**Kick-off: driverless carrier for circuit board magazines**

Our customers run surface-mount assembly lines. Between the loader at one end and the unloader at the other, people still carry magazines of boards by hand. We want a small automated guided vehicle that fetches a magazine from one station, drives to the next and hands it over unaided. It joins our line-handling catalogue at 100 a year.

**What it carries and meets**
- One magazine of up to 50 kg. Two sizes are in use: 355 x 320 and 460 x 400 mm, both 563 mm high. They pass through lengthwise, short side leading.
- Stations stand on either side of the vehicle's path, with transfer heights from 350 to 1,000 mm. It must cover that range in 12 s, loaded.
- Our charging dock serves 48 V batteries.

**Where it works**
- Aisles are 1.2 m wide, and it must turn round on the spot in them.
- No more than 900 mm long, 700 mm wide and, when travelling, 1,700 mm high over everything.
- No more than 240 kg empty, because of raised floors.
- At least 1.2 m/s on the straight.
- Floors have dips and raised joints of up to 5 mm. It must not lose its drive on them.
- 8 hours of work on one charge.
- Dry halls with static control to IEC 61340-5-1. People walk the same aisles, so ISO 3691-4 applies.

**Money and means**
- Parts and labour under 16,000 euro each.
- We are a sheet metal and machining shop. There is no budget for moulds or dies, and two fitters assemble every vehicle.

The designer's answer:

The aisle settles the plan first. If the driven axle sits at one end of a body about 800 long, the far corner swings at √(645² + 317²) = 719 mm, a circle of 1.44 m. That is too wide. With two independently driven wheels near mid-length, the farthest corner is about 496 mm from the turning centre, and the circle is 992 mm. So I use differential drive, with casters front and rear.

Magazines cross the vehicle sideways, so the body is an open bay between two cabinets. The bay is 530 mm between its walls and the body 635 mm wide. The cabinets hold the lift, battery and controls.

**Keeping the tyres on an uneven floor**

Four rigidly mounted casters and two drive wheels make six contacts, and the floor then decides what each wheel carries. Springs on the drive wheels would help, but they take load off the casters and need setting. I let the weight do it. Each drive wheel sits on a 10 mm S355 rocker that pivots 135 mm behind the axle and carries a rear caster at its tail. Running forwards, the caster touches the floor 278 mm behind the axle, so the wheel takes (278 − 135)/278, about half, of the pivot's load. The two front casters hang on one beam that swings on a central pin. The frame therefore stands on three points.

A 5 mm step turns a rocker about 1° of its 4°, and the beam 0.8° of its 3°. The beam is 12 x 60 mm S355 on edge. A knock of 1,000 N on one caster, 175 mm out, bends it flatwise. At the bore that is 175,000/840 = 208 MPa, ignoring the pin flange's help. S355 yields at 355 MPa, but the knock is a guess and the beam's twist is left out: both are to be worked out before release. The price of three points is a narrow base until the beam meets a polyurethane buffer at 3°.

For drive I size at the limit: 240 + 50 = 290 kg. Accelerating at 1 m/s² with 2% rolling drag asks 290 + 57 = 347 N. A 400 W servo of 1.27 N m through 15:1 at 90% gives 17 N m at each wheel, and 2 x 17/0.075 = 453 N. At 200 rpm the 150 mm wheel can run at 1.57 m/s; I rate it at 1.5. A separate hollow axle on two 6005 bearings carries the wheel, so the gearbox sees torque only.

**Two screws, one motor**

A scissor lift must fold under a deck about 630 mm long, and 650 mm of travel is more than one pair of arms that length can give. Two stages would fill the space below the lowest station. A deck hung from one tower is a cantilever: about 76 kg at 265 mm is 198 N m on the guides. With a 20 x 10 ball screw in each cabinet, the load hangs between them.

Two screws must turn together. A second servo and drive would do it, but the cost target decides for one servo on the front screw and a toothed belt under the base plate to the rear one. Deck and magazine weigh about 745 N. The servo gives 1.27 x 45/20 x 2π/0.010 x 0.9 = 1,600 N. The rear screw has its own 3.2 N m brake against the load's 1.2 N m, and the motor has another, so both screws stay held if either belt breaks.

Each tower is two 30 x 50 x 5 tubes welded to 8 mm bars. The rail seats are milled after welding, since welding pulls the tubes out of line. Four size 15 rails guide the deck. It slides in with 1 mm spare at each end, and slotted shims fill the measured gap, so two fitters need no matched machining. Buffers inside the cabinets end the travel. A rib stiffens each head bar, because the lift can push 4,000 N at its peak. The rib is sized for half of that in each tower, up to 180 MPa of S235's 235, and the buffers have to share it. One tower can take about 2,600 N; how evenly they share is still to be calculated.

**Handing over at the mouth**

Six 50 mm rollers at 100 mm pitch keep at least three under the short magazine. Belts link them to one 4 N m gearmotor lying between the middle pair, which gives 4/0.025 = 160 N at the roller's surface. A flat belt conveyor would need tracking and tensioning across the deck. Stainless guides stand 405 mm apart for the 400 mm magazine. A self-locking stop pin rises at each mouth, with 590 mm between pins. The rollers slow from 0.26 to 0.05 m/s before the magazine meets the pin.

**Materials at a hundred a year**

Everything structural is sawn, laser cut, bent, turned or milled. Covers are 1.5 mm steel with hems where hands reach. The base plate is 12 mm aluminium: over about 0.4 m², steel would add some 24 kg and use up nearly all the mass margin. The only awkward shape, the charging funnel, is printed in PA12 and needs no mould. Motors, rails, screws, rollers, casters and, but for one small circuit board, the controls are bought.

The mean load is 140 W. A 48 V, 30 Ah lithium iron phosphate battery used to 80% gives 1,152 Wh. It stands low in the front cabinet.

Power reaches the moving deck through an energy chain of 50 mm radius in the front cabinet. It holds three cables: motor, signals and safety edges. An arm takes them through a brush-sealed slot. Console wiring gathers in one plugged cable, long enough to set the front cover aside.

**Building and reaching it**

The chassis is filled first: wheel drives, electronics, beam, casters. The lift is built on trestles with its underside open, so belts and bearings can be set, and is then lowered on. Battery, electrical plate and covers follow, skirts last. The battery comes out with the front cover off. To change a roller or its belt, the deck has to come out and its rear plate off. I accept that for a closed, simple deck.

**Against the memo**

- Payload and magazines: the lift has 1,600 N for 745 N, and guides and pins leave room for both sizes, met. The 320 mm magazine can stand 42 mm off centre. That stays open: customers must say whether their stations catch it, or the guides must become adjustable.
- Transfer heights: 350 to 1,000 mm, met. Roller tops reach 290 to 1,155 mm between the limit switches.
- Lift time: 84 mm at 30 mm/s and 566 mm at 100 mm/s take 8.5 s of the 12, met.
- Aisle: 992 mm circle, met. The deeper front cabinet and a body of the full 700 mm would make it 2 x √(420² + 333²) = 1,072 mm, which still turns in 1.2 m.
- Size: 819 x 635 x 1,538 mm over bumper, console buttons and lamp, inside 900 x 700 x 1,700, met. The larger battery makes it 844 mm long, and the wider stance has up to 700 mm to use.
- Mass: planned at 200 kg. My tally of pieces is nearer 214 kg. Both are inside 240; to be weighed. The larger battery makes it 219 kg, which leaves 21 kg for the wider stance and any ballast.
- Speed: 1.5 m/s for the 1.2 asked, met.
- Floor: the swing covers 5 mm with room to spare. But both front casters against a sharp 5 mm edge ask about 0.6 x 1,060 = 640 N from standstill, more than the tyres can grip. Missed from a standstill there; with a run-up, to be tested. When it stalls at an edge it must back off and, with the deck down, come again at 0.5 m/s: even empty it then carries 200 x 0.5²/2 = 25 J, and raising the front takes 1,060 x 0.005 = 5 J.
- Running time: 1,152/140 = 8.2 h when new, too close to 8 h to count as met on an estimated load. A battery worn to 80% gives 6.6 h. It must become 40 Ah: 48 x 40 x 0.8 x 0.8/140 = 8.8 h when worn, for about 5 kg more and a front cabinet some 25 mm deeper. The mean load is still to be measured; 8 h allow 154 W, and above that the battery must grow further.
- 48 V dock: the voltage matches. Whether its charging curve suits lithium iron phosphate and its contacts fit the funnel must be checked on our dock.
- IEC 61340-5-1: conductive tyres and rollers, anti-static roller belts and a drain strap serve it; to be tested.
- ISO 3691-4: two scanners, a rear bumper, safety edges under the deck and two stop buttons serve it; to be assessed. There is no front bumper. From 1.5 m/s at 1 m/s² it stops in 1.13 m, inside a 1.6 m field. Whether reaction time and scanner error fit in the 0.47 m left has yet to be added up.
- Stability: I estimate that a side push of 160 N at the top leans the empty body onto its buffer, and about 240 N tips it. Someone leaning on it can push that hard, so wheels and casters must stand wider apart, with ballast low down if that is not enough. How far is to be worked out, also with the loaded deck raised; it costs width and mass. Braking at the motors' rated torque with the empty deck raised takes most of the load off the rear casters. So the wheels must be held to 0.3 m/s with the deck up, which isn't in the model yet. All to be tested.
- Cost: not costed, so open; parts and labour must be totalled against 16,000 euro before release. The single lift servo, bent sheet and shimmed fits serve it.
- Means: no moulds or dies, met. Assembly by two fitters is to be tried on the first vehicle.

The model that follows still has the narrow stance and the 30 Ah battery. Both must change before release.

design.py (build123d, millimetres) builds the pieces and their assembly, and ends with product, the parts list, where each made piece names the folder of its shop programs. Its other words: bodies: what moves as one, the first standing still; joins: how the copies of a body hold; joints: a tree, each at 0 in the pose drawn; stops: copies that meet at the end of a range; couples: gears, screws, belts and cables; rolls: how it runs on the floor; cables: drawn only; order: each copy with the way it comes from, and how far; show: about six seconds of the product at work; along: threaded on before the wire is fixed; bends: pressed aside as the other moves; carries: the load of its use; yearly: how many are made in a year; spec: the ratings, loads, sizes and flows of such a product; drives: what moves each axis; tools: tool points with their payload; tolerances: datums, sizes and fits that matter, by piece. Part 1 of 5:

FILE: design.py
"""Magazine handling AGV: a differential-drive base, two cabinets, and a roller deck that two ball screws lift between them."""

import math
from functools import cache

from build123d import *


# ---------------------------------------------------------------- Sizes
# Body. It travels along y with the console ahead at -y; magazines pass along x.
HALF_W, HALF_L, CORNER, CORNER_R = 317.5, 395, 17, 3
SKIN, SHEET = 1.5, 2
Z_PLATE, PLATE_T = 180, 12
Z_BAY, Z_SKIN = Z_PLATE + PLATE_T, Z_PLATE - SKIN
Z_REAR, Z_FRONT = 1315.5, 1380
LID_GAP, LID_SHIM = 3, (20, 20)  # each cover goes on with this much room over its tower, and shims fill it
Z_HEAD = Z_REAR - SKIN - LID_GAP
BAY_Y, HALF_BAY = 30, 265
FRONT_DEPTH, REAR_DEPTH = HALF_L + BAY_Y - HALF_BAY, HALF_L - BAY_Y - HALF_BAY
COVER_FLANGE, COVER_SCREW_Y, COVER_SCREW_X = 28, 14, (-240, 0, 240)  # screwed from below
LID_SCREW_X, LID_SCREW_Y, HEADER_SCREW_Y = (-230, 230), 13, 36  # behind the wall's face
LAMP_AT, REAR_STOP_AT, ANTENNAS_AT = (-166, 100), (127, 33), [(-263, 40), (263, 40)]  # on the lids

# Console: across the vehicle, and up its slope.
CONSOLE_W, CONSOLE_H, CONSOLE_LEAN = 354, 170, 20.5
CONSOLE_DEPTH = CONSOLE_H * math.tan(math.radians(CONSOLE_LEAN))
CONSOLE_BACK = round(CONSOLE_DEPTH + SKIN * math.cos(math.radians(CONSOLE_LEAN)), 1)
PANEL_AT, PANEL_SIZE, PANEL_T = (-63.5, 104), (163, 106), 6
SCREEN_AT, SCREEN_SIZE = (-13, 10), (105, 70)  # on the panel
PANEL_KEYS, PANEL_STOP = [(-12.5 + 39 * k, -37) for k in (-1, 0, 1)], (59, 6)
KEYPAD_AT, KEYPAD_SIZE, KEY_PITCH = (100.5, 105), (70, 109), 21
SELECTOR_AT = (52, 128)
BUTTONS_AT = [(61 * k, 20) for k in (-1.5, -0.5, 0.5, 1.5)]
STOP_HOLE, BUTTON_HOLE = 22.3, 16.2  # IEC 60947-5-1 panel holes

# Base.
BASE_W, BASE_L, BASE_R = 298, 360, 80
Z_TUB, TUB_T, TUB_FLANGE = 52, 4, 28
Z_FLOOR, Z_SKIRT = Z_TUB + TUB_T, Z_TUB - SHEET
TUB_FRONT, TUB_REAR = -270, 255
TUB_W, ARCH_Y, ARCH_H, SPINE = BASE_W - SHEET - 0.5, 85, 106, 12
TUB_SCREWS = [(s * 279, y) for s in (-1, 1) for y in (-190, 10, 235)]
SKIRT_H = Z_SKIN - 0.5 - Z_SKIRT
SKIRT_TAB, SKIRT_SCREW_X, SKIRT_SCREW_Y = (115, 205), (-190, -130, 130, 190), 20
SIDE_Y, SIDE_TAB, SIDE_SCREW_X = (TUB_FRONT + TUB_REAR) / 2, (150, 240), (-225, -165, 165, 225)
RECESS_SIZE, RECESS_Z, RECESS_DEPTH = (258, 33), 127, 10
FRONT_SLOT_X, FRONT_SLOT_Z, REAR_SLOT_Z = 187, 155, (122, 160)
MULLION_X = (202, 212)
NOTCH_X, NOTCH_Z = 104, 79
FUNNEL_MOUTH, FUNNEL_THROAT, FUNNEL_WALL, FUNNEL_Z, FUNNEL_H = 88, 41, 5, 47, 26
FUNNEL_LUGS = [(-50, 69), (50, 69)]
BUMPER_T, BUMPER_H, BUMPER_SCREW_X, BUMPER_LEAD_X = 15, 30, (-200, 0, 200), -80
BUMPER_REACH, BUMPER_R = HALF_L + 25, 140  # at the rear it stands 25 beyond the cover
CASTER_X, CASTER_Y, CASTER_D, CASTER_TRAIL = 175, 258, 70, 20
CASTER_H, CASTER_PITCH, CASTER_WELL = 94, 48, 128
WINDOWS = [(96, 125, 84, 140), (112, -122, 156, 170)]  # under the bay floor, on each side: middle and size
SCANNER_AT, SCANNER_Z = (-76, 266), (100, 76)  # its back, beside the lift's belt; its foot at the front and at the rear
SCANNER_SIZE, SCANNER_HEAD, SCANNER_PITCH, SCANNER_PLUGS = (80, 80, 50), (64, 40), (36, 24), (15, 40)  # its case; the head's diameter and height
BASE_UNITS = {"Wheel drive": ([(-86, 105), (86, 105)], (90, 105, 38)), "Navigation computer": ([(0, 196)], (150, 75, 52)),
              "Gyroscope": ([(0, 140)], (30, 30, 22)), "Code camera": ([(0, 80)], (45, 45, 56)),
              "Charge relay": ([(90, -130)], (48, 40, 36))}  # places and size
SOCKET_PITCH = 15
DRAIN_AT, BOND_AT = (70, 280), (-68, -240)
DRAIN_T, DRAIN_HEEL, DRAIN_TAIL = 3, 50, 28  # the strap meets the floor behind its screw, and its tail trails there

# Wheel drive. Each rocker is a bogie: the drive wheel lies ahead of its pivot and a rear caster behind it, so the weight itself presses both down.
# Lengths along the axle count outward from the gearbox's face.
WHEEL_D, WHEEL_W, WHEEL_IN, RIM_D = 150, 45, 15, 130
GEARBOX_X, GEARBOX_L, ROCKER_T = 206, 68, 10
SERVO, SERVO_L, SERVO_PILOT, SERVO_PCD, SERVO_SHAFT, KEY_W, KEYWAY = 60, 130, 50, 70, 14, 5, 9.3  # 60 mm servo flange, DIN 6885 key
HUB_PILOT, HUB_FLANGE, HUB_SEAT, AXLE_D, AXLE_FACE, WHEEL_PCD, WEB_T = 52, 18, 13, 25, 50, 42, 6
PIVOT_Y, PIVOT_Z, PIVOT_D, PIVOT_PCD, ROCKER_SWING = 135, 90, 16, 32, 4  # the drive wheels carry a third of the weight
BLOCK_W, BLOCK_L, BLOCK_SCREWS, BUSH_D, BUSH_FLANGE = 56, 60, [(u, y) for u in (-17, 17) for y in (-20, 20)], 20, 2
PIVOT_DOWEL_D, PIVOT_DOWEL_DEPTH, PIVOT_DOWEL_HOLE, PIVOT_DOWELS = 6, 12, 6.1, [(0, -21), (0, 21)]  # they square the block, and so the wheel, on the tub
SHIM_RING_T, PIVOT_FLOAT = 1.5, 0.3  # a DIN 988 shim ring under each pin's clip is picked to leave the float, whatever the plate's thickness
PIVOT_GROOVE = -ROCKER_T - BLOCK_W - 2 * BUSH_FLANGE - PIVOT_FLOAT - SHIM_RING_T  # from the pin's flange
STOP_ARM, SLEEVE_D = 55, 18  # above the pivot
SHOE_T, SHOE_R, SHOE_L, SHOE_H, SHOE_LAP = 6, 10, 76, 40, 32  # from the caster's top; it stays under the scanner's beam
SHOE_X = GEARBOX_X + ROCKER_T + SHOE_T - CASTER_X

# Caster beam. It carries both front casters and swings on one pin, level with their tops, so the frame stands on three points: this pin and the rockers' two.
BEAM_T, BEAM_H, BEAM_SWING = 12, 60, 3
BEAM_Y = SHOE_X - CASTER_Y  # its front face, on the shoes' legs
BEAM_PIN_D, BEAM_PIN_FLANGE, BEAM_PCD = 25, (58, 8), 44
BEAM_BUSH_D, BEAM_BUSH_L, BEAM_FLOAT = 30, 20, 0.3
BEAM_BLOCK_L, BEAM_BLOCK_FOOT, BEAM_BLOCK_SCREWS = 44, 84, [(x, y) for x in (-28, 28) for y in (-12, 12)]
BEAM_DOWEL_D, BEAM_DOWEL_DEPTH, BEAM_DOWELS = 6, 12, [(-28, 0), (28, 0)]  # they place the block on the tub
BEAM_BLOCK_Y = BEAM_Y - BUSH_FLANGE - BEAM_BLOCK_L / 2
BEAM_GROOVE = -BEAM_T - BEAM_BLOCK_L - 2 * BUSH_FLANGE - BEAM_FLOAT - SHIM_RING_T  # from the pin's flange
POST_X, POST_Y, POST_W = 46, -222, 20  # the block's two posts, either side of the belt guard
BEAM_BUFFER_X = 225  # under the base plate

# Tower. Its y counts from the wall's face into the cabinet.
RAIL_X, RAIL, RAIL_PITCH, RAIL_HOLES = 296, 15, 60, 18  # size 15 profile rail
CARRIAGE_SIZE, CARRIAGE_PITCH = (34, 28, 62), 26
TUBE_W, TUBE_DEPTH, TUBE_WALL, BAR_T = 30, 50, 5, 8
SEAT_CUT, FOOT_CUT = 1, 2  # milled off the rail seats and the foot after welding
RIB_SIZE, RIB_Y = (550, 35, 3), 2.5  # under the head bar
TUBE_BACK = TUBE_DEPTH - SEAT_CUT
Z_FOOT = Z_BAY + BAR_T
UPRIGHT_L = Z_HEAD - BAR_T - Z_FOOT
Z_MID, BAR_X, BAR_DEPTH = Z_FOOT + UPRIGHT_L / 2, RAIL_X + TUBE_W / 2, 80
BUFFER_H, STOP_W, STOP_L, STOP_H = 16, 20, 25, 22
RAIL_L = UPRIGHT_L - 2 * BUFFER_H
RAIL_Z = [RAIL_PITCH * (k - (RAIL_HOLES - 1) / 2) for k in range(RAIL_HOLES)]
WALL_SCREW_Y, WALL_SCREW_Z, BACK_SCREW_Z = 26, (-450, 0, 450), (150, 270)
TOWER_BOLTS = [(s * x, y) for s in (-1, 1) for x, y in ((250, 18), (250, 64), (128, 68))]
DOWELS, DOWEL_D = [(-250, 41), (250, 41)], 10
LOOMS_AT, LOOM_D = [(-195, 35), (-140, 35), (115, 35), (170, 35)], 38
SCREW_Y, SCREW_D, LEAD, JOURNAL, TAIL_D = 41, 20, 10, 15, 12
HOUSING_D, HOUSING_H, HEAD_H, CAP_T = 68, 22, 17, 6
HOUSING_HOLES = [(u * 24, v * 14) for u in (-1, 1) for v in (-1, 1)]
Z_THRUST = Z_FOOT + 4
PULLEY_W, SPACER_L, Z_SYNC, Z_TOP_BEARING = 17, 14, 159, Z_HEAD - 20.5
Z_THREAD, Z_PULLEY = Z_FOOT + HOUSING_H + SPACER_L, Z_TOP_BEARING + 9 + SPACER_L
SCREW_END = Z_PULLEY + PULLEY_W - 1 - Z_THRUST
BRAKE_H, BRAKE_PCD, BRAKE_HUB, BRAKE_PLUGS = 30, 58, (26, 26), (-5, 5)  # on the rear screw's foot housing; the hub's diameter and length
NUT_D, NUT_FLANGE, NUT_PCD, NUT_L = 36, 10, 47, 50  # DIN 69051 ball nut
NUT_PLAY = 0.6  # the nut finds the screw's line before it is tightened
NECK_W, NECK_H, NECK_Z, SLOT_W = 16, 36, 74, 20
NECK_HOLES = [(0, 8), (0, 28)]
MOTOR_X, MOTOR_T, MOTOR_FOOT = -120, 10, [(-50, -11), (-80, -11)]
Z_MOTOR = Z_HEAD - BAR_T - MOTOR_T
LIFT_BUFFERS, LIFT_BUFFER_SIZE, STANDOFF_L = [(-42, -17), (42, 17)], (20, 15), 80  # about each ball screw, on standoffs from foot bar and head bar
LIMIT_AT, LIMIT_FACE, LIMIT_LEAD, LIMIT_SCREWS = (49, -14), 31.5, 6, [(18, -10), (18, 10)]  # the switches trip 6 before the buffers
CHAIN_X, CHAIN_Y, CHAIN_R, CHAIN_SIZE, CHAIN_END = 186, 28, 50, (15, 27), 15  # the energy chain's moving leg, in the front cabinet
CHAIN_SCREWS, CHAIN_GUIDE_Z, CHAIN_GUIDE_SCREWS = [(-6, 7.5), (6, 7.5)], (480, 1180), [(20, z) for z in (520, 830, 1140)]
CHAIN_GUIDE_X = CHAIN_X - 2 * CHAIN_R - CHAIN_SIZE[0] / 2
ARM_X, ARM_Z, ARM_SCREWS = CHAIN_X + CHAIN_SIZE[0] / 2, (18, 70), [(20, 28), (20, 54)]  # the arm that leads it from the deck
ARM_SLOT_X = ARM_X - 4
TRAILING = {"motor": (6.5, 6.5, 24), "signals": (6.5, -0.5, 31), "edges": (4, -6.5, 37)}  # its cables: diameter, place across it, height on the arm
BELT_PITCH, BELT_BACK, TEETH, SYNC_TEETH, MOTOR_TEETH, SCREW_TEETH = 5, 1.7, 20, 22, 20, 45  # HTD 5M
IDLER_D, IDLER_Y, IDLER_PUSH, IDLER_THROW = 32, 48, 23.5, 4  # from the rear screw; its throw takes up 4.5 of belt
Z_GUARD, GUARD_W, GUARD_Y, GUARD_SCREWS = 151.5, 33.5, (-300, 357), [(x, y) for x in (-44, 44) for y in (10, 225)]
FLOOR_SCREWS = [(x, y) for x in (-60, 60) for y in (-220, 245)]

# Deck. Its heights count from its underside.
Z_DECK, DECK_W, DECK_H, DECK_LIP = 555, 315, 58, 42
END_T, END_H, EAR_X, EAR_H, POST_W, POST_H = 12, 111, 279, 120, 18, 160
DECK_SHIM = 1  # the deck slides in with this much room at each end, and shims fill it
DECK_L = HALF_BAY - CARRIAGE_SIZE[1] - DECK_SHIM - END_T
ROLLER_D, ROLLER_WALL, ROLLER_Z, ROLLER_PITCH = 50, 1.5, 38, 100
ROLLERS_X = [ROLLER_PITCH * (k - 2.5) for k in range(6)]
ROLLER_FROM, ROLLER_TO, ROLLER_NECK, STUB_D, AXLE_HOLE = -219, 186, 22, 12, 8.2
DECK_PULLEY_L, LANES, FLAT_Z = 29, (1.5, 17.5), (9, 19)
HUB_PLAY = 0.6
PULLEY_Y = DECK_L - HUB_PLAY - DECK_PULLEY_L
HOOD_X, HOOD_Y, HOOD_H, HOOD_SCREW_Z = DECK_W - DECK_LIP - 2, 190, 58.5, 67  # the hood over the belts
CARRIAGE_Z, EYE_Z, EYE_PITCH = 87, 140, 18
PAN_FLANGE, PAN_SCREW_X, PAN_SCREW_Z, GUIDE_SCREW_X = 260, (-200, -100, 100, 200), 11.5, (-230, -80, 80, 230)
GUIDE_GAP, GUIDE_Z, GUIDE_KNEE, GUIDE_END, GUIDE_FLARE, GUIDE_T = 405, 71, 274, 310, 14.5, 3
PIN_X, PIN_D, PIN_STROKE, PIN_SCREW_Y = 299, 8, 25, (-34, -11, 11)
PIN_GUIDE, STOPPER_H, STOPPER_PLUG = 22, 52, (0, 22, -47)
EYE_X, EYE_Y, EYE_SCREW_Y = 297, 40, (16, 25)
PRESENCE_AT, PRESENCE_SIZE, PRESENCE_SCREWS = (0, -100), (20, 32, 22), [(0, -11), (0, 11)]  # it looks up between the middle rollers
EARTH_AT = (-200, 150)
EDGE_W, EDGE_H, EDGE_LEAD_Y = 25, 25, (-170, 170)  # the safety edge under each side
EDGE_X = RAIL_X + (STOP_W - EDGE_W) / 2
GEARMOTOR_Y, GEARMOTOR_L, GEARMOTOR_PCD, MOUNT_T, MOUNT_SCREWS = 184, 157, 35, 3, [(-12, -24), (12, -24)]
JUNCTION_AT, JUNCTION_SIZE, JUNCTION_SOCKETS = (-110, 110), (30, 120, 22), range(-50, 31, 20)
# At the lift's ends 25 or more stay free for a finger: under the deck, over its posts, and between each block and its rail stop or top buffer.
LIFT_DOWN = Z_FOOT + STANDOFF_L + LIFT_BUFFER_SIZE[1] - (Z_DECK + NECK_Z)
LIFT_UP = Z_HEAD - BAR_T - STANDOFF_L - LIFT_BUFFER_SIZE[1] - (Z_DECK + NECK_Z + NECK_H)
LIMIT_Z = STANDOFF_L + LIFT_BUFFER_SIZE[1] + LIMIT_LEAD  # from the foot bar or the head bar
Z_CHAIN = Z_DECK + ARM_Z[1] + (LIFT_DOWN + LIFT_UP) / 2  # where the chain leaves its fixed end

# The battery stands on the base plate in the front cabinet, under the electrical plate
BATTERY_AT, BATTERY_SIZE, BATTERY_FEET = (-65, -354), (430, 75, 310), [(x, y) for x in (-227, 227) for y in (-20, 20)]
BATTERY_POLES, BATTERY_BUS = [(-60, 10), (198, 10)], (10, -15)  # minus and plus; the data socket
HANDLE_X, HANDLE_SIZE, POLE_D, POLE_H, PLUG_SIZE = (-130, 130), (16, 100, 22), 6, 8, (14, 14, 10)

# Electrical plates, seen from the front, about their middle
Z_PANEL, PANEL_SCREW_Z = 853, (-150, 150, 330)  # its screws count from the uprights' middle
PANEL_Y, PANEL_H, DIN_X, DIN_Y, DIN_L = 77, 600, 25, (-190, -10), 440
DIN_SCREW_X, DUCT_X, DUCT_SCREW_Y = (-205, 205), -217, (-250, 250)
TERMINALS = {"Earth terminal": (-188, 1, 12, 0), "Control fuse block": (-152, 7, 8, 6), "Drive fuse block": (-92, 6, 10, 4), "Return bar": (-42, 3, 12, 0)}  # place, ways, their width, fuses
DIN_UNITS = {**{name: (x, 0, (ways * width, 62, 44)) for name, (x, ways, width, fuses) in TERMINALS.items()}, "Main breaker": (-3, 0, (36, 82, 68)), "Fuse holder": (28, 0, (18, 80, 62)),
             "Contactor": (65, 0, (45, 78, 70)), "Converter": (167, 0, (55, 110, 70)), "Console socket": (220, 0, (45, 70, 50)),
             "Logic controller": (-125, 1, (130, 90, 68)), "Safety controller": (5, 1, (120, 100, 70)), "Network switch": (92, 1, (45, 96, 66)),
             "Brake relay": (150, 1, (60, 90, 64)), "Conveyor driver": (210, 1, (45, 90, 64))}
LIFT_DRIVE_AT, LIFT_DRIVE_SIZE = (140, 193), (110, 135, 40)
BOARD_AT, BOARD_SIZE, BOARD_T, BOARD_STAND = (-80, 190), (110, 80), 1.6, 10
BOARD_PLUGS = {"bus": (-35, -1), "deck": (23, -1), "light": (35, 1)}  # across the board, and on which long edge
RADIO_AT, RADIO_SIZE = (-80, 0), (80, 100, 26)
CONSOLE_BOX_Z, CONSOLE_BOX_SIZE, CONSOLE_WAYS, STUD_BASE = 1085, (180, 50, 30), 9, 1.2  # inside the front cover

# Service panel, sunk behind a window in the far side of the front cabinet
SERVICE_AT, SERVICE_H, SERVICE_DEPTH, SERVICE_WINDOW, SERVICE_SCREW_Z = (283, -332, 330), 210, 29, (76, 196), (330, 515)
ISOLATOR_AT, ISOLATOR_D, ISOLATOR_PITCH, CHARGE_AT, RELEASE_AT, RESCUE_AT = (0, 55), 44, 48, (0, -3), (0, -41), (0, -77)

PITCH = {3: 0.5, 4: 0.7, 5: 0.8, 6: 1, 8: 1.25}
CLEAR = {3: 3.4, 4: 4.5, 5: 5.5, 6: 6.6, 8: 9}
CLINCH = {4: 5.4, 5: 6.4, 6: 8.7}  # holes for self-clinching nuts
CUT = Mode.SUBTRACT


# ---------------------------------------------------------------- Sketches and features
FACING = {"+z": Rot(0, 0, 0), "-z": Rot(180, 0, 0), "+x": Rot(0, 90, 0), "-x": Rot(0, -90, 0), "+y": Rot(-90, 0, 0), "-y": Rot(90, 0, 0)}


def spots(way, level, points=((0, 0),)):
    """Places on a face that looks that way, at that level; points are the other two coordinates."""
    k = "xyz".index(way[1])
    return [Pos(*p[:k], level, *p[k:]) * FACING[way] for p in points]


def grid(us, vs):
    return [(u, v) for u in us for v in vs]


def pair(size):
    return -size / 2, size / 2


def shifted(points, by):
    return [(u + by[0], v + by[1]) for u, v in points]


def ring(pcd, count=4, start=45):
    turns = [math.radians(start + 360 * k / count) for k in range(count)]
    return [(pcd / 2 * math.cos(a), pcd / 2 * math.sin(a)) for a in turns]


def mirrored(half):
    """A whole outline from its right half."""
    return [*half, *((-p[0], *p[1:]) for p in reversed(half))]


def outline(points):
    """A sketch through corners (u, v), or (u, v, radius) where they are rounded."""
    face = Face(Wire.make_polygon([p[:2] for p in points]))
    for u, v, radius in (p for p in points if len(p) == 3):
        face = face.fillet_2d(radius, [face.vertices().sort_by_distance((u, v, 0))[0]])
    return face


def rounded(width, height, radius, at=(0, 0)):
    return outline([(at[0] + u * width / 2, at[1] + v * height / 2, radius) for u, v in ((-1, -1), (1, -1), (1, 1), (-1, 1))])


def disc(d, at=(0, 0)):
    return Face(Wire.make_circle(d / 2, Plane((*at, 0))))


def bent(points, t, radius=None):
    """Section of a sheet that lies left of the line through the points, with its inside bend radius."""
    radius, line = radius or t, [Vector(p) for p in points]
    ways = [(b - a).normalized() for a, b in zip(line, line[1:])]
    near, far = [], []
    for k, p in enumerate(line):
        a, b = ways[max(k - 1, 0)], ways[min(k, len(ways) - 1)]
        q = p + Vector(-a.Y - b.Y, a.X + b.X) * (t / (1 + a.dot(b)))
        radii = ((), ()) if k in (0, len(ways)) else ((radius + t,), (radius,))[::1 if a.cross(b).Z > 0 else -1]
        near.append((p.X, p.Y, *radii[0]))
        far.append((q.X, q.Y, *radii[1]))
    return outline(near + far[::-1])


def prism(axis, sketch, a, b, mode=Mode.ADD):
    """Extrudes a sketch, drawn in the other two coordinates, from a to b along the axis."""
    way = Vector(*(float(axis == k) for k in "xyz"))
    plane = {"x": Plane.YZ, "y": Plane.XZ, "z": Plane.XY}[axis]
    extrude(Pos(way * min(a, b)) * (plane * sketch), abs(b - a), dir=way, mode=mode)


def box(xs, ys, zs, mode=Mode.ADD):
    with Locations((sum(xs) / 2, sum(ys) / 2, sum(zs) / 2)):
        Box(*(abs(b - a) for a, b in (xs, ys, zs)), mode=mode)


def section(points):
    """Half section of a round piece through corners (diameter, z), or (diameter, z, chamfer)."""
    line, corners = [Vector(p[0] / 2, p[1]) for p in points], []
    for k, p in enumerate(points):
        ends = [line[k] + (line[j] - line[k]).normalized() * p[2] for j in (k - 1, (k + 1) % len(line))] if len(p) == 3 else [line[k]]
        corners += [(e.X, e.Y) for e in ends]
    return Plane.XZ * outline(corners)


def holes(d, depth, places):
    with Locations(*places):
        Cylinder(d / 2, depth, align=(Align.CENTER, Align.CENTER, Align.MAX), mode=CUT)


def pegs(d, height, places):
    with Locations(*places):
        Cylinder(d / 2, height, align=(Align.CENTER, Align.CENTER, Align.MIN))


def blind_taps(d, depth, places):
    """Tapped holes, with the core drill three pitches deeper."""
    core, end = round(d - PITCH[d], 1), depth + 3 * PITCH[d]
    tool = Solid.revolve(section([(0, 0), (d, 0), (d, -depth), (core, -depth), (core, -end), (0, -end - 0.3 * core)]), 360, Axis.Z)
    with Locations(*places):
        add(tool, mode=CUT)


def dowel_seats(d, depth, places):
    """Blind reamed holes with a lead-in, drilled a little deeper."""
    core, end = d - 0.2, depth + 1.5
    tool = Solid.revolve(section([(0, 0), (d + 1, 0), (d, -0.5), (d, -depth), (core, -depth), (core, -end), (0, -end - 0.3 * core)]), 360, Axis.Z)
    with Locations(*places):
        add(tool, mode=CUT)


def countersinks(d, depth, places):
    """Clearance holes for ISO 10642 heads."""
    with Locations(*places):
        CounterSinkHole(CLEAR[d] / 2, 1.12 * d, depth, 90)


def socket(across, top, depth):
    prism("z", outline(ring(across / math.cos(math.pi / 6), 6, 0)), top, top - depth, CUT)


def pulley_r(teeth):
    """Radius over the tips of an HTD 5M pulley."""
    return round(teeth * BELT_PITCH / math.pi / 2 - 0.57, 2)


def lugs(size):
    """Screw holes in the two end flanges of an electronic unit."""
    return [(-size[0] / 2 - 6, 0), (size[0] / 2 + 6, 0)]


def row(count, pitch):
    return [pitch * (k - (count - 1) / 2) for k in range(count)]


def sockets(size, pitch=SOCKET_PITCH):
    """Across an electronic unit, or along each shoulder of a clip-on one."""
    return row(max(size[0] // pitch, 1), pitch)


def way_width(name):
    return TERMINALS[name][2] if name in TERMINALS else SOCKET_PITCH


# Hole patterns that two pieces share.
IDLER_X = pulley_r(SYNC_TEETH) + BELT_BACK + IDLER_D / 2 - IDLER_PUSH
IDLER_AT = (IDLER_X, BAY_Y + HALF_BAY + SCREW_Y - IDLER_Y)
IDLER_SCREW = shifted([IDLER_AT], (0, -IDLER_THROW))
PANEL_SCREWS = grid(pair(PANEL_SIZE[0] - 12), pair(PANEL_SIZE[1] - 12))
KEYPAD_SCREWS = grid(pair(KEYPAD_SIZE[0] - 12), pair(KEYPAD_SIZE[1] - 12))
BOARD_HOLES = grid(pair(BOARD_SIZE[0] - 10), pair(BOARD_SIZE[1] - 10))
CASTER_HOLES = grid(pair(CASTER_PITCH), pair(CASTER_PITCH))
CARRIAGE_HOLES = grid(pair(CARRIAGE_PITCH), pair(CARRIAGE_PITCH))
NUT_HOLES = ring(NUT_PCD)
CASTERS_AT = [(x, y) for y in pair(2 * CASTER_Y) for x in (CASTER_X, -CASTER_X)]  # the front pair on the beam, the rear pair on the rockers
POSTS_AT = grid((POST_X, -POST_X), [POST_Y])
BEAM_BUFFERS_AT = grid(pair(2 * BEAM_BUFFER_X), [BEAM_Y + BEAM_T / 2])
SCANNER_FEET = grid(pair(SCANNER_PITCH[0]), [-20])
SCANNER_SCREWS = shifted(grid(*map(pair, SCANNER_PITCH)), (0, SCANNER_SIZE[2] / 2))
UNIT_SCREWS = [hole for places, size in BASE_UNITS.values() for at in places for hole in shifted(lugs(size), at)]
LIMIT_HOLES = shifted(shifted(LIMIT_SCREWS, LIMIT_AT), (0, SCREW_Y))
STANDOFF_HOLES = shifted(LIFT_BUFFERS, (0, SCREW_Y))
HOOD_SCREWS = grid(PAN_SCREW_X, [HOOD_SCREW_Z])
PLATE_SCREWS = {"rail": shifted(grid(DIN_SCREW_X, DIN_Y), (DIN_X, 0)), "duct": grid([DUCT_X], DUCT_SCREW_Y), "drive": shifted(lugs(LIFT_DRIVE_SIZE), LIFT_DRIVE_AT)}
PLATE_FEET = shifted(grid(pair(2 * RAIL_X), PANEL_SCREW_Z), (0, Z_MID - Z_PANEL))
RADIO_PLATE_SCREWS = grid([0], pair(BACK_SCREW_Z[1] - BACK_SCREW_Z[0]))
CARRIAGE_SCREWS = [hole for x in pair(2 * RAIL_X) for hole in shifted(CARRIAGE_HOLES, (x, CARRIAGE_Z))]
EYE_SCREWS = shifted(grid(pair(2 * RAIL_X), pair(EYE_PITCH)), (0, EYE_Z))
JUNCTION_SCREWS = grid([0], pair(JUNCTION_SIZE[1] - 12))
BLOCK_X = GEARBOX_X - BUSH_FLANGE - BLOCK_W / 2
BLOCKS_AT = grid((BLOCK_X, -BLOCK_X), [PIVOT_Y])
BRAKE_HOLES = ring(BRAKE_PCD, 4, 0)
CONSOLE_STUDS = grid(pair(CONSOLE_BOX_SIZE[0] + 24), [0])
ISOLATOR_SCREWS = grid(pair(ISOLATOR_PITCH), pair(ISOLATOR_PITCH))
SERVICE_BACK = BAY_Y - HALF_BAY - TUBE_BACK - SERVICE_AT[1]
SERVICE_SCREWS = [(Z_MID - z - SERVICE_AT[2], RAIL_X - SERVICE_AT[0]) for z in SERVICE_SCREW_Z]
NECK_SPAN = (NECK_Z, NECK_Z + NECK_H)
CONSOLE = Pos(0, 0, Z_FRONT - CONSOLE_H - Z_SKIN) * Rot(90 - CONSOLE_LEAN, 0, 0)  # on the front cover
CONTACTS = [Pos(s * (FUNNEL_MOUTH - 18), 18, 11) * Rot(0, 0, -s * 45) * FACING["-y"] for s in (-1, 1)]  # on the funnel


def in_towers(points, ends=(-1, 1)):
    """Points of the tower's plan in the vehicle's: the front tower is the rear one turned about the bay's middle."""
    return [(s * x, BAY_Y + s * (HALF_BAY + y)) for s in ends for x, y in points]


# ---------------------------------------------------------------- Made pieces: base
@cache
def make_chassis_tub():
    """Floor, sides and the flanges that carry the base plate. Each drive wheel comes out through an arch."""
    height, edge = Z_PLATE - Z_TUB, TUB_W - 2 * TUB_T - 2
    wheel_well = [(SPINE / 2, -40, 3), (GEARBOX_X - 1.5, -40, 3), (GEARBOX_X - 1.5, -ARCH_Y, 3), (BASE_W, -ARCH_Y)]
    wheel_well += [(x, -y, *radius) for x, y, *radius in reversed(wheel_well)]
    with BuildPart() as p:
        prism("z", rounded(2 * edge, 2 * (BASE_L - 2 * SHEET), BASE_R - 8), 0, TUB_T)
        sides = [(TUB_W - TUB_FLANGE, height), (TUB_W, height), (TUB_W, 0)]
        prism("y", bent([(-x, z) for x, z in sides] + sides[::-1], TUB_T), TUB_FRONT, TUB_REAR)
        for s in (-1, 1):
            prism("z", outline([(s * x, *more) for x, *more in wheel_well]), 0, TUB_T, CUT)
        prism("x", outline(mirrored([(ARCH_Y, 0), (ARCH_Y, ARCH_H, 40)])), -BASE_W, -edge, CUT)
        prism("x", outline(mirrored([(ARCH_Y, 0), (ARCH_Y, ARCH_H, 40)])), edge, BASE_W, CUT)
        prism("z", rounded(2 * NOTCH_X, 120, 6, (0, -BASE_L)), 0, TUB_T, CUT)
        holes(CASTER_WELL, TUB_T, spots("+z", TUB_T, CASTERS_AT))
        holes(36, TUB_T, spots("+z", TUB_T, BASE_UNITS["Code camera"][0]))
        holes(CLEAR[8], TUB_T, spots("+z", TUB_T, [(s * BLOCK_X + u, PIVOT_Y + y) for s in (-1, 1) for u, y in BLOCK_SCREWS]))
        holes(PIVOT_DOWEL_HOLE, TUB_T, spots("+z", TUB_T, [at for block in BLOCKS_AT for at in shifted(PIVOT_DOWELS, block)]))
        holes(CLEAR[8], TUB_T, spots("+z", TUB_T, shifted(BEAM_BLOCK_SCREWS, (0, BEAM_BLOCK_Y))))
        holes(BEAM_DOWEL_D + 0.3, TUB_T, spots("+z", TUB_T, shifted(BEAM_DOWELS, (0, BEAM_BLOCK_Y))))
        holes(4, TUB_T, spots("+z", TUB_T, [*UNIT_SCREWS, *shifted(FUNNEL_LUGS, (0, -BASE_L)), DRAIN_AT, BOND_AT,
                                            *((s * x, s * y) for s in (-1, 1) for x, y in shifted(SCANNER_FEET, SCANNER_AT))]))
        holes(4, TUB_T, spots("+z", TUB_T, grid(SKIRT_SCREW_X, pair(2 * (BASE_L - SKIRT_SCREW_Y))) + shifted(grid(pair(2 * (BASE_W - SKIRT_SCREW_Y)), SIDE_SCREW_X), (0, SIDE_Y))))
        holes(CLINCH[6], TUB_T, spots("+z", height, TUB_SCREWS))
    return p.part


def skirt_tabs(tab, screws):
    """Two tabs that go under the chassis floor."""
    for x0, x1 in (tab, (-tab[1], -tab[0])):
        box((x0 - SHEET, x1 + SHEET), (0, SHEET), (0, 3 * SHEET), CUT)
        prism("x", bent([(0, 4 * SHEET), (0, 0), (SKIRT_SCREW_Y + 12, 0)], SHEET), x0, x1)
    holes(CLEAR[4] + 1, SHEET, spots("-z", 0, grid(screws, [SKIRT_SCREW_Y])))


def skirt(leg):
    """What the front and rear skirts share: the rolled corners and the tabs."""
    prism("z", bent([(-BASE_W, leg), (-BASE_W, 0), (BASE_W, 0), (BASE_W, leg)], SHEET, BASE_R - SHEET), 0, SKIRT_H)
    skirt_tabs(SKIRT_TAB, SKIRT_SCREW_X)


@cache
def make_side_skirt():
    """Covers the wheel's arch."""
    with BuildPart() as p:
        box(pair(TUB_REAR - TUB_FRONT), (0, SHEET), (0, SKIRT_H))
        skirt_tabs(SIDE_TAB, SIDE_SCREW_X)
    return p.part


@cache
def make_front_skirt():
    slot = FRONT_SLOT_Z - Z_SKIRT
    with BuildPart() as p:
        skirt(BASE_L + TUB_FRONT - 0.5)
        prism("y", outline(mirrored([(FRONT_SLOT_X, slot, 6), (FRONT_SLOT_X + SKIRT_H - slot, SKIRT_H)])), 0, SHEET, CUT)
        prism("y", rounded(*RECESS_SIZE, 2, (0, RECESS_Z - Z_SKIRT)), 0, SHEET, CUT)
        prism("y", rounded(2 * NOTCH_X, 2 * (NOTCH_Z - Z_SKIRT), 10), 0, SHEET, CUT)
    return p.part


@cache
def make_rear_skirt():
    with BuildPart() as p:
        skirt(BASE_L - TUB_REAR - 0.5)
        for xs in ((-BASE_W, -MULLION_X[1]), pair(2 * MULLION_X[0]), (MULLION_X[1], BASE_W)):  # the scanner looks out round both corners
            box(xs, (0, BASE_R + 3), [z - Z_SKIRT for z in REAR_SLOT_Z], CUT)
        holes(CLEAR[4], SHEET, spots("+y", SHEET, grid(BUMPER_SCREW_X, [SHEET + BUMPER_H / 2])))
        holes(8, SHEET, spots("+y", SHEET, [(BUMPER_LEAD_X, SHEET + BUMPER_H / 2)]))
    return p.part


def tray(size, depth):
    """A sheet with four edges bent up round this inside size."""
    (x0, x1), (y0, y1) = (pair(v + 2 * SKIN) for v in size)
    prism("x", bent([(y0, depth), (y0, 0), (y1, 0), (y1, depth)], SKIN), x0 + 2.5 * SKIN, x1 - 2.5 * SKIN)
    prism("y", bent([(x0, depth), (x0, 0), (x1, 0), (x1, depth)], SKIN), y0 + 2.5 * SKIN, y1 - 2.5 * SKIN)


@cache
def make_recess_pan():
    """Stands behind the front skirt's window, open toward +z."""
    with BuildPart() as p:
        tray(RECESS_SIZE, RECESS_DEPTH)
    return p.part


@cache
def make_charge_funnel():
    """Centres the charger's tongue between the two contacts."""
    depth, flank = FUNNEL_MOUTH - FUNNEL_THROAT, FUNNEL_WALL * math.sqrt(2)
    seat = Z_FLOOR - FUNNEL_Z
    with BuildPart() as p:
        prism("z", outline(mirrored([(FUNNEL_MOUTH + flank, 0), (FUNNEL_THROAT + flank - FUNNEL_WALL, depth + FUNNEL_WALL, 6)])), 0, FUNNEL_H)
        for x, y in FUNNEL_LUGS:
            prism("z", rounded(26, 48, 5, (x, y - 14)), seat, seat + 6)
        prism("z", outline(mirrored([(FUNNEL_MOUTH, 0), (FUNNEL_THROAT, depth, 3)])), 0, FUNNEL_H - FUNNEL_WALL, CUT)
        holes(CLEAR[4] + 0.5, 6, spots("+z", seat + 6, FUNNEL_LUGS))
        holes(CLEAR[6], FUNNEL_WALL, CONTACTS)
    return p.part


@cache
def make_charge_contact():
    with BuildPart() as p:
        revolve(section([(0, -16), (6, -16, 0.7), (6, -2), (4.6, -2), (4.6, 0), (12, 0), (12, 3, 1), (0, 3)]))
    return p.part


@cache
def make_scanner_bracket():
    """The two upper rows of holes take the front scanner, the two lower ones the rear scanner."""
    points = sorted({hole for z in SCANNER_Z for hole in shifted(SCANNER_SCREWS, (0, z - Z_FLOOR))})
    with BuildPart() as p:
        prism("x", bent([(-30, 0), (0, 0), (0, points[-1][1] + 9)], TUB_T), *pair(SCANNER_PITCH[0] + 20))
        holes(CLEAR[4], TUB_T, spots("+z", TUB_T, SCANNER_FEET))
        holes(CLEAR[4], TUB_T, spots("+y", 0, points))
    return p.part


# ---------------------------------------------------------------- Made pieces: wheel drives
@cache
def make_rocker():
    """About the wheel's axle: x runs to the pivot and on to the caster's shoe, y up. Its bore pilots the hub housing alone;
    the gearbox's spigot has 1 of room in it, so the gearbox is centred by its shaft in the axle and by nothing else."""
    pivot, shoe = (PIVOT_Y, PIVOT_Z - WHEEL_D / 2), (CASTER_Y, CASTER_H - WHEEL_D / 2)
    belly, crown, tail, under = pivot[1] - 26, pivot[1] + STOP_ARM + 22, CASTER_Y - SHOE_L / 2 + SHOE_LAP, shoe[1] + SHOE_T + SHOE_R + 1
    with BuildPart() as p:
        prism("z", outline([(-45, -45, 28), (35, -45, 20), (65, belly, 20), (PIVOT_Y + 26, belly, 22), (tail - SHOE_LAP - 8, under, 15), (tail, under, 2),
                            (tail, shoe[1] + SHOE_H + 12, 6), (PIVOT_Y + 30, crown, 20), (PIVOT_Y - 25, crown, 20), (35, 45, 30), (-45, 45, 28)]), 0, ROCKER_T)
        with BuildSketch(Pos(*pivot)):
            SlotArc(Edge.make_circle(STOP_ARM, Plane.XY, 90 - ROCKER_SWING, 90 + ROCKER_SWING), SLEEVE_D + 0.1)
        extrude(amount=ROCKER_T, mode=CUT)
        for d, at in ((HUB_PILOT, (0, 0)), (PIVOT_D, pivot)):
            revolve(Pos(*at) * section([(0, 0), (d + 1, 0), (d, 0.5), (d, ROCKER_T - 0.5), (d + 1, ROCKER_T), (0, ROCKER_T)]), Axis((*at, 0), (0, 0, 1)), mode=CUT)
        holes(CLEAR[5], ROCKER_T, spots("+z", ROCKER_T, ring(SERVO_PCD)))
        holes(5, ROCKER_T, spots("+z", ROCKER_T, shifted(ring(PIVOT_PCD), pivot)))
    return p.part


@cache
def make_caster_shoe():
    """About the top of a caster; its leg is welded on a rocker's outer face or the beam's front face, in a jig. It serves all four."""
    with BuildPart() as p:
        prism("y", bent([(-36, 0), (SHOE_X, 0), (SHOE_X, SHOE_H)], SHOE_T, SHOE_R), *pair(SHOE_L))
        holes(CLEAR[6], SHOE_T, spots("+z", SHOE_T, CASTER_HOLES))
    return p.part


@cache
def make_pivot_block():
    """About the pivot. It stands between chassis floor and base plate, whose load it leads straight into the rocker, and serves either side."""
    foot, top, x = Z_FLOOR - PIVOT_Z, Z_PLATE - PIVOT_Z, BLOCK_W / 2
    with BuildPart() as p:
        prism("x", outline(mirrored([(BLOCK_L / 2, foot), (BLOCK_L / 2, 10, 30), (18, top)])), -x, x)
        for d, z in ((BUSH_D, 0), (DOWEL_D, STOP_ARM)):
            revolve(Pos(0, 0, z) * FACING["+x"] * section([(0, -x), (d + 1, -x), (d, 0.5 - x), (d, x - 0.5), (d + 1, x), (0, x)]), Axis((0, 0, z), (1, 0, 0)), mode=CUT)
        blind_taps(8, 16, spots("-z", foot, BLOCK_SCREWS) + spots("+z", top))
        dowel_seats(PIVOT_DOWEL_D, PIVOT_DOWEL_DEPTH, spots("-z", foot, PIVOT_DOWELS))
    return p.part


@cache
def make_pivot_pin():
    d, groove = PIVOT_D - 0.04, PIVOT_GROOVE
    with BuildPart() as p:
        revolve(section([(0, groove - 5), (d, groove - 5, 1), (d, groove - 1.35), (12, groove - 1.35), (12, groove), (d, groove), (d, 0), (44, 0), (44, 6, 0.5), (0, 6)]))
        holes(CLEAR[5], 6, spots("+z", 6, ring(PIVOT_PCD)))
    return p.part


@cache
def make_hub_housing():
    """Holds the two 6005 bearings, with a DIN 472 circlip's groove."""
    pilot, clip, end = HUB_PILOT - 0.02, HUB_SEAT + 24.1, HUB_SEAT + 28.5
    with BuildPart() as p:
        revolve(section([(41, ROCKER_T - 4), (pilot, ROCKER_T - 4, 0.5), (pilot, ROCKER_T), (82, ROCKER_T), (82, HUB_FLANGE, 0.5), (58, HUB_FLANGE), (58, end, 0.5),
                         (47, end, 0.5), (47, clip + 1.85), (49.5, clip + 1.85), (49.5, clip), (47, clip), (47, HUB_SEAT), (41, HUB_SEAT)]))
        holes(CLEAR[5], HUB_FLANGE - ROCKER_T, spots("+z", HUB_FLANGE, ring(SERVO_PCD)))
    return p.part


@cache
def make_axle():
    """Keyed on the gearbox's shaft, with a DIN 471 circlip's groove and a pilot for the wheel."""
    clip, shoulder, pilot = HUB_SEAT - 0.1, HUB_SEAT + 24, AXLE_D - 0.05
    with BuildPart() as p:
        revolve(section([(SERVO_SHAFT, 9, 0.5), (AXLE_D, 9, 0.5), (AXLE_D, clip - 1.3), (23.9, clip - 1.3), (23.9, clip), (AXLE_D, clip), (AXLE_D, shoulder), (30, shoulder),
                         (30, AXLE_FACE - 7), (56, AXLE_FACE - 7, 0.5), (56, AXLE_FACE, 0.5), (pilot, AXLE_FACE), (pilot, AXLE_FACE + 4, 0.5), (SERVO_SHAFT, AXLE_FACE + 4, 0.5)]))
        box((0, KEYWAY), pair(KEY_W), (9, AXLE_FACE + 4), CUT)
        holes(6, 7, spots("+z", AXLE_FACE, ring(WHEEL_PCD)))
    return p.part


# ---------------------------------------------------------------- Made pieces: caster beam
@cache
def make_caster_beam():
    """About its pin, with y up. The horn at each end slopes by the swing, so it meets its buffer flat."""
    half, (d, height) = BEAM_H / 2, LIFT_BUFFER_SIZE
    inner, outer = (Vector(BEAM_BUFFER_X + u, Z_PLATE - height - CASTER_H).rotate(Axis.Z, -BEAM_SWING) for u in pair(d + 4))
    with BuildPart() as p:
        prism("z", outline(mirrored([(half, -half, 30), (outer.X, 0, 10), (outer.X, outer.Y, 2), (inner.X, inner.Y, 2), (inner.X, half, 4)])), 0, BEAM_T)
        revolve(section([(0, 0), (BEAM_PIN_D + 1, 0), (BEAM_PIN_D, 0.5), (BEAM_PIN_D, BEAM_T - 0.5), (BEAM_PIN_D + 1, BEAM_T), (0, BEAM_T)]), mode=CUT)
        holes(6, BEAM_T, spots("+z", BEAM_T, ring(BEAM_PCD)))
    return p.part


@cache
def make_beam_block():
    """About the beam's pin, over the front casters' line. Its two posts lead the base plate's load past the belt guard, and the cables pass between them."""
    foot, top, y = Z_FLOOR - CASTER_H, Z_PLATE - CASTER_H, BEAM_BLOCK_L / 2
    inside, outside = (POST_X + u for u in pair(POST_W))
    with BuildPart() as p:
        prism("y", outline(mirrored([(BEAM_BLOCK_FOOT / 2, foot), (outside, top), (inside, top), (inside, BEAM_H / 2 - 5, 10)])), -y, y)
        revolve(FACING["+y"] * section([(0, -y), (BEAM_BUSH_D + 1, -y), (BEAM_BUSH_D, 0.5 - y), (BEAM_BUSH_D, y - 0.5), (BEAM_BUSH_D + 1, y), (0, y)]), Axis.Y, mode=CUT)
        blind_taps(8, 16, spots("-z", foot, BEAM_BLOCK_SCREWS) + spots("+z", top, shifted(POSTS_AT, (0, -BEAM_BLOCK_Y))))
        dowel_seats(BEAM_DOWEL_D, BEAM_DOWEL_DEPTH, spots("-z", foot, BEAM_DOWELS))
    return p.part


@cache
def make_beam_pin():
    """Stouter than a rocker's, since it also takes the knock of one caster on a step. With a DIN 471 circlip's groove."""
    d, (flange, t), end = BEAM_PIN_D - 0.04, BEAM_PIN_FLANGE, BEAM_GROOVE - 5
    with BuildPart() as p:
        revolve(section([(0, end), (d, end, 1), (d, BEAM_GROOVE - 1.3), (23.9, BEAM_GROOVE - 1.3), (23.9, BEAM_GROOVE), (d, BEAM_GROOVE), (d, 0), (flange, 0), (flange, t, 0.5), (0, t)]))
        holes(CLEAR[6], t, spots("+z", t, ring(BEAM_PCD)))
    return p.part

# ---------------------------------------------------------------- Made pieces: base plate and towers
@cache
def make_base_plate():
    """Its edges are the sills of the bay; the covers hide the rest of its rim."""
    x, y, (front, rear) = HALF_W - 3.5, HALF_L - 2 * SKIN, shifted([(-HALF_BAY + 0.5, HALF_BAY - 0.5)], (BAY_Y, BAY_Y))[0]
    top = lambda points: spots("+z", PLATE_T, points)
    with BuildPart() as p:
        prism("z", outline(mirrored([(x - CORNER, -y), (x, CORNER - y), (x, front), (HALF_W, front), (HALF_W, rear), (x, rear), (x, y - CORNER), (x - CORNER, y)])), 0, PLATE_T)
        for x, y, *size in WINDOWS:
            for s in (-1, 1):
                prism("z", rounded(*size, 20, (s * x, y)), 0, PLATE_T, CUT)
        holes(SCANNER_HEAD[0] + 6, PLATE_T, top([(-SCANNER_AT[0], -SCANNER_AT[1] - SCANNER_SIZE[1] / 2)]))  # for the front scanner's head
        holes(HOUSING_D, PLATE_T, top(in_towers([(0, SCREW_Y)])))
        holes(LOOM_D + 2, PLATE_T, top(in_towers(LOOMS_AT)))
        for d, points in ((4, GUARD_SCREWS), (6, TUB_SCREWS), (8, POSTS_AT + BLOCKS_AT + IDLER_SCREW)):
            countersinks(d, PLATE_T, top(points))
        holes(8, PLATE_T, top(in_towers(TOWER_BOLTS)))
        holes(6, PLATE_T, top(shifted(BATTERY_FEET, BATTERY_AT) + BEAM_BUFFERS_AT))
        holes(4, PLATE_T, top(FLOOR_SCREWS + grid(COVER_SCREW_X, pair(2 * (HALF_L - COVER_SCREW_Y)))))
        holes(DOWEL_D, PLATE_T, top(in_towers(DOWELS)))
    return p.part


@cache
def make_belt_guard():
    """A channel round the belt under the base plate. It slides out to the rear."""
    top, flange, ys = Z_PLATE - Z_GUARD - SKIN, GUARD_SCREWS[-1][0] + 9, (GUARD_SCREWS[0][1] - 25, GUARD_SCREWS[1][1] + 25)
    with BuildPart() as p:
        prism("y", bent(mirrored([(-GUARD_W, top - 2 * SKIN), (-GUARD_W, 0)]), SKIN), *GUARD_Y)
        prism("y", bent(mirrored([(-flange, top), (-GUARD_W, top), (-GUARD_W, 0)]), SKIN), *ys)
        holes(CLINCH[4], SKIN, spots("+z", top + SKIN, GUARD_SCREWS))
    return p.part


@cache
def make_bay_floor():
    with BuildPart() as p:
        prism("z", rounded(2 * DECK_W, 2 * HALF_BAY - 2, 2, (0, BAY_Y)), 0, SKIN)
        holes(CLEAR[4] + 0.5, SKIN, spots("+z", SKIN, FLOOR_SCREWS))
    return p.part


@cache
def make_upright():
    """About the middle of its rail seat, which is milled in the welded tower. Turned end for end it serves the other side."""
    middle = (0, TUBE_DEPTH / 2 - SEAT_CUT)
    with BuildPart() as p:
        prism("z", rounded(TUBE_W, TUBE_DEPTH, 1.5 * TUBE_WALL, middle) - rounded(TUBE_W - 2 * TUBE_WALL, TUBE_DEPTH - 2 * TUBE_WALL, TUBE_WALL / 2, middle), *pair(UPRIGHT_L))
        box(pair(TUBE_W), (-SEAT_CUT, 0), pair(UPRIGHT_L), CUT)
        holes(4, TUBE_WALL, spots("-y", 0, grid([0], [*RAIL_Z, *pair(UPRIGHT_L - BUFFER_H)])))
        holes(4, TUBE_WALL, spots("-x", -TUBE_W / 2, grid([WALL_SCREW_Y], WALL_SCREW_Z)))
        holes(4, TUBE_WALL, spots("+y", TUBE_BACK, grid([0], sorted({s * z for s in (-1, 1) for z in (*BACK_SCREW_Z, *PANEL_SCREW_Z, *SERVICE_SCREW_Z)}))))
    return p.part


@cache
def make_foot_bar():
    """Its underside is milled square to the rail seats. The ball screw slides into its notch from behind."""
    top = lambda points: spots("+z", BAR_T, points)
    with BuildPart() as p:
        prism("z", outline(mirrored([(BAR_X, 0), (BAR_X, BAR_DEPTH, 5), (14, BAR_DEPTH, 2), (14, SCREW_Y - 14, 12)])), 0, BAR_T)
        holes(LOOM_D, BAR_T, top(LOOMS_AT))
        holes(CLEAR[8], BAR_T, top(TOWER_BOLTS))
        holes(CLEAR[5], BAR_T, top(shifted(HOUSING_HOLES, (0, SCREW_Y))))
        holes(4, BAR_T, top(LIMIT_HOLES))
        holes(6, BAR_T, top(STANDOFF_HOLES))
        holes(DOWEL_D, BAR_T, top(DOWELS))
    return p.part


@cache
def make_head_bar():
    """Ball screw and lift motor slide into its notches from behind; the two slots tension the motor's belt."""
    back, near, far = BAR_DEPTH - 2, MOTOR_X + 22, MOTOR_X - 22
    with BuildPart() as p:
        prism("z", outline([(BAR_X, 0), (BAR_X, TUBE_DEPTH, 4), (100, TUBE_DEPTH, 10), (72, back, 10), *mirrored([(12, back, 2), (12, SCREW_Y - 12, 10)]), (-72, back, 10),
                            (near, TUBE_DEPTH, 4), (near, 22, 10), (far, 22, 10), (far, TUBE_DEPTH, 2), (-BAR_X, TUBE_DEPTH, 4), (-BAR_X, 0)]), 0, BAR_T)
        with BuildSketch():
            with Locations(*shifted(MOTOR_FOOT, (MOTOR_X, SCREW_Y))):
                SlotCenterToCenter(8, CLEAR[6])
        extrude(amount=BAR_T, mode=CUT)
        holes(5, BAR_T, spots("+z", BAR_T, shifted(HOUSING_HOLES, (0, SCREW_Y))))
        holes(4, BAR_T, spots("+z", BAR_T, LIMIT_HOLES + grid(LID_SCREW_X, [LID_SCREW_Y, HEADER_SCREW_Y])))
        holes(6, BAR_T, spots("+z", BAR_T, STANDOFF_HOLES))
    return p.part


@cache
def make_head_rib():
    """Stands on edge under the head bar, which it keeps under 180 MPa when the lift's peak force meets the buffers."""
    length, height, t = RIB_SIZE
    with BuildPart() as p:
        prism("z", outline(mirrored([(length / 2 - 100, -height, 20), (length / 2, -15, 3), (length / 2, 0)])), 0, t)
    return p.part


@cache
def make_rail_stop():
    """About its screw, on the upright's face. It keeps the block on its rail until the deck is fitted."""
    with BuildPart() as p:
        box(pair(STOP_W), (-STOP_L, 0), (BUFFER_H / 2 - STOP_H, BUFFER_H / 2))
        holes(CLEAR[4], STOP_L, spots("-y", -STOP_L))
        holes(8, 5, spots("-y", -STOP_L))
    return p.part


@cache
def make_foot_housing():
    """Seats the pair of 7002 bearings, which stand 0.1 proud for the cap to clamp."""
    top = HOUSING_H - 0.1
    with BuildPart() as p:
        revolve(section([(27, 0), (HOUSING_D, 0, 0.5), (HOUSING_D, top, 0.5), (32, top, 0.5), (32, Z_THRUST - Z_FOOT), (27, Z_THRUST - Z_FOOT)]))
        holes(CLEAR[5], top, spots("+z", top, HOUSING_HOLES))
    return p.part


@cache
def make_bearing_cap():
    """The rear one carries the screw's brake."""
    with BuildPart() as p:
        prism("z", disc(HOUSING_D) - disc(26), 0, CAP_T)
        holes(5, CAP_T, spots("+z", CAP_T, HOUSING_HOLES))
        holes(4, CAP_T, spots("+z", CAP_T, BRAKE_HOLES))
    return p.part


@cache
def make_head_housing():
    """The 6002 bearing floats in it. Its wide holes let it shift 0.8 each way to the screw's line."""
    with BuildPart() as p:
        revolve(section([(27, 0), (HOUSING_D, 0, 0.5), (HOUSING_D, HEAD_H, 0.5), (32, HEAD_H, 0.5), (32, 3.5), (27, 3.5)]))
        holes(CLEAR[6], HEAD_H, spots("+z", HEAD_H, HOUSING_HOLES))
    return p.part


@cache
def make_screw_spacer():
    """Stands between a bearing's inner ring and the ball screw's shoulder or pulley."""
    with BuildPart() as p:
        revolve(section([(15.2, 0, 0.3), (20, 0, 0.3), (20, SPACER_L, 0.3), (15.2, SPACER_L, 0.3)]))
    return p.part


@cache
def make_nut_bracket():
    """About the ball screw; its neck reaches through the wall to the deck, and its two wings meet the buffers. The nut is screwed on from above."""
    end, bore, wing = -SCREW_Y - CARRIAGE_SIZE[1], NUT_D + NUT_PLAY, LIFT_BUFFERS[1][0] + LIFT_BUFFER_SIZE[0] / 2
    with BuildPart() as p:
        prism("z", outline([(NECK_W / 2, end), (NECK_W / 2, -25, 9), (30, -25, 4), (30, 7, 9), (wing, 7, 6), (wing, 27, 6), (-30, 27, 8), (-wing, -7, 8), (-wing, -25, 6),
                            (-NECK_W / 2, -25, 9), (-NECK_W / 2, end)]), 0, NECK_H)
        revolve(section([(0, 0), (bore, 0), (bore, NECK_H - 0.5), (bore + 1, NECK_H), (0, NECK_H)]), mode=CUT)
        blind_taps(6, 14, spots("+z", NECK_H, NUT_HOLES))
        blind_taps(8, 16, spots("-y", end, NECK_HOLES))
    return p.part


@cache
def make_motor_bracket():
    """About the lift motor's axis; it lies under the front head bar."""
    with BuildPart() as p:
        prism("z", rounded(124, 64, 5, (-30, 0)) - disc(SERVO_PILOT + 0.3), 0, MOTOR_T)
        holes(5, MOTOR_T, spots("+z", MOTOR_T, ring(SERVO_PCD)))
        holes(6, MOTOR_T, spots("+z", MOTOR_T, MOTOR_FOOT))
    return p.part


@cache
def make_limit_bracket():
    """Stands on the foot bar, or hangs from the head bar. Its slot sets the switch."""
    with BuildPart() as p:
        prism("y", bent([(0, LIMIT_Z + 17), (0, 0), (28, 0)], SHEET), *pair(36))
        holes(CLEAR[4], SHEET, spots("+z", SHEET, LIMIT_SCREWS))
        with BuildSketch(Plane.YZ):
            with Locations((0, LIMIT_Z)):
                SlotCenterToCenter(6, 12.5, rotation=90)
        extrude(amount=SHEET, mode=CUT)
    return p.part


def slot(width, more, span, x=0):
    """In a wall: the way of what stands on the deck between these heights, and more at each end."""
    low, high = Z_DECK - Z_MID + span[0] + LIFT_DOWN - more, Z_DECK - Z_MID + span[1] + LIFT_UP + more
    return rounded(width, high - low, min(4, width / 4), (x, (low + high) / 2))
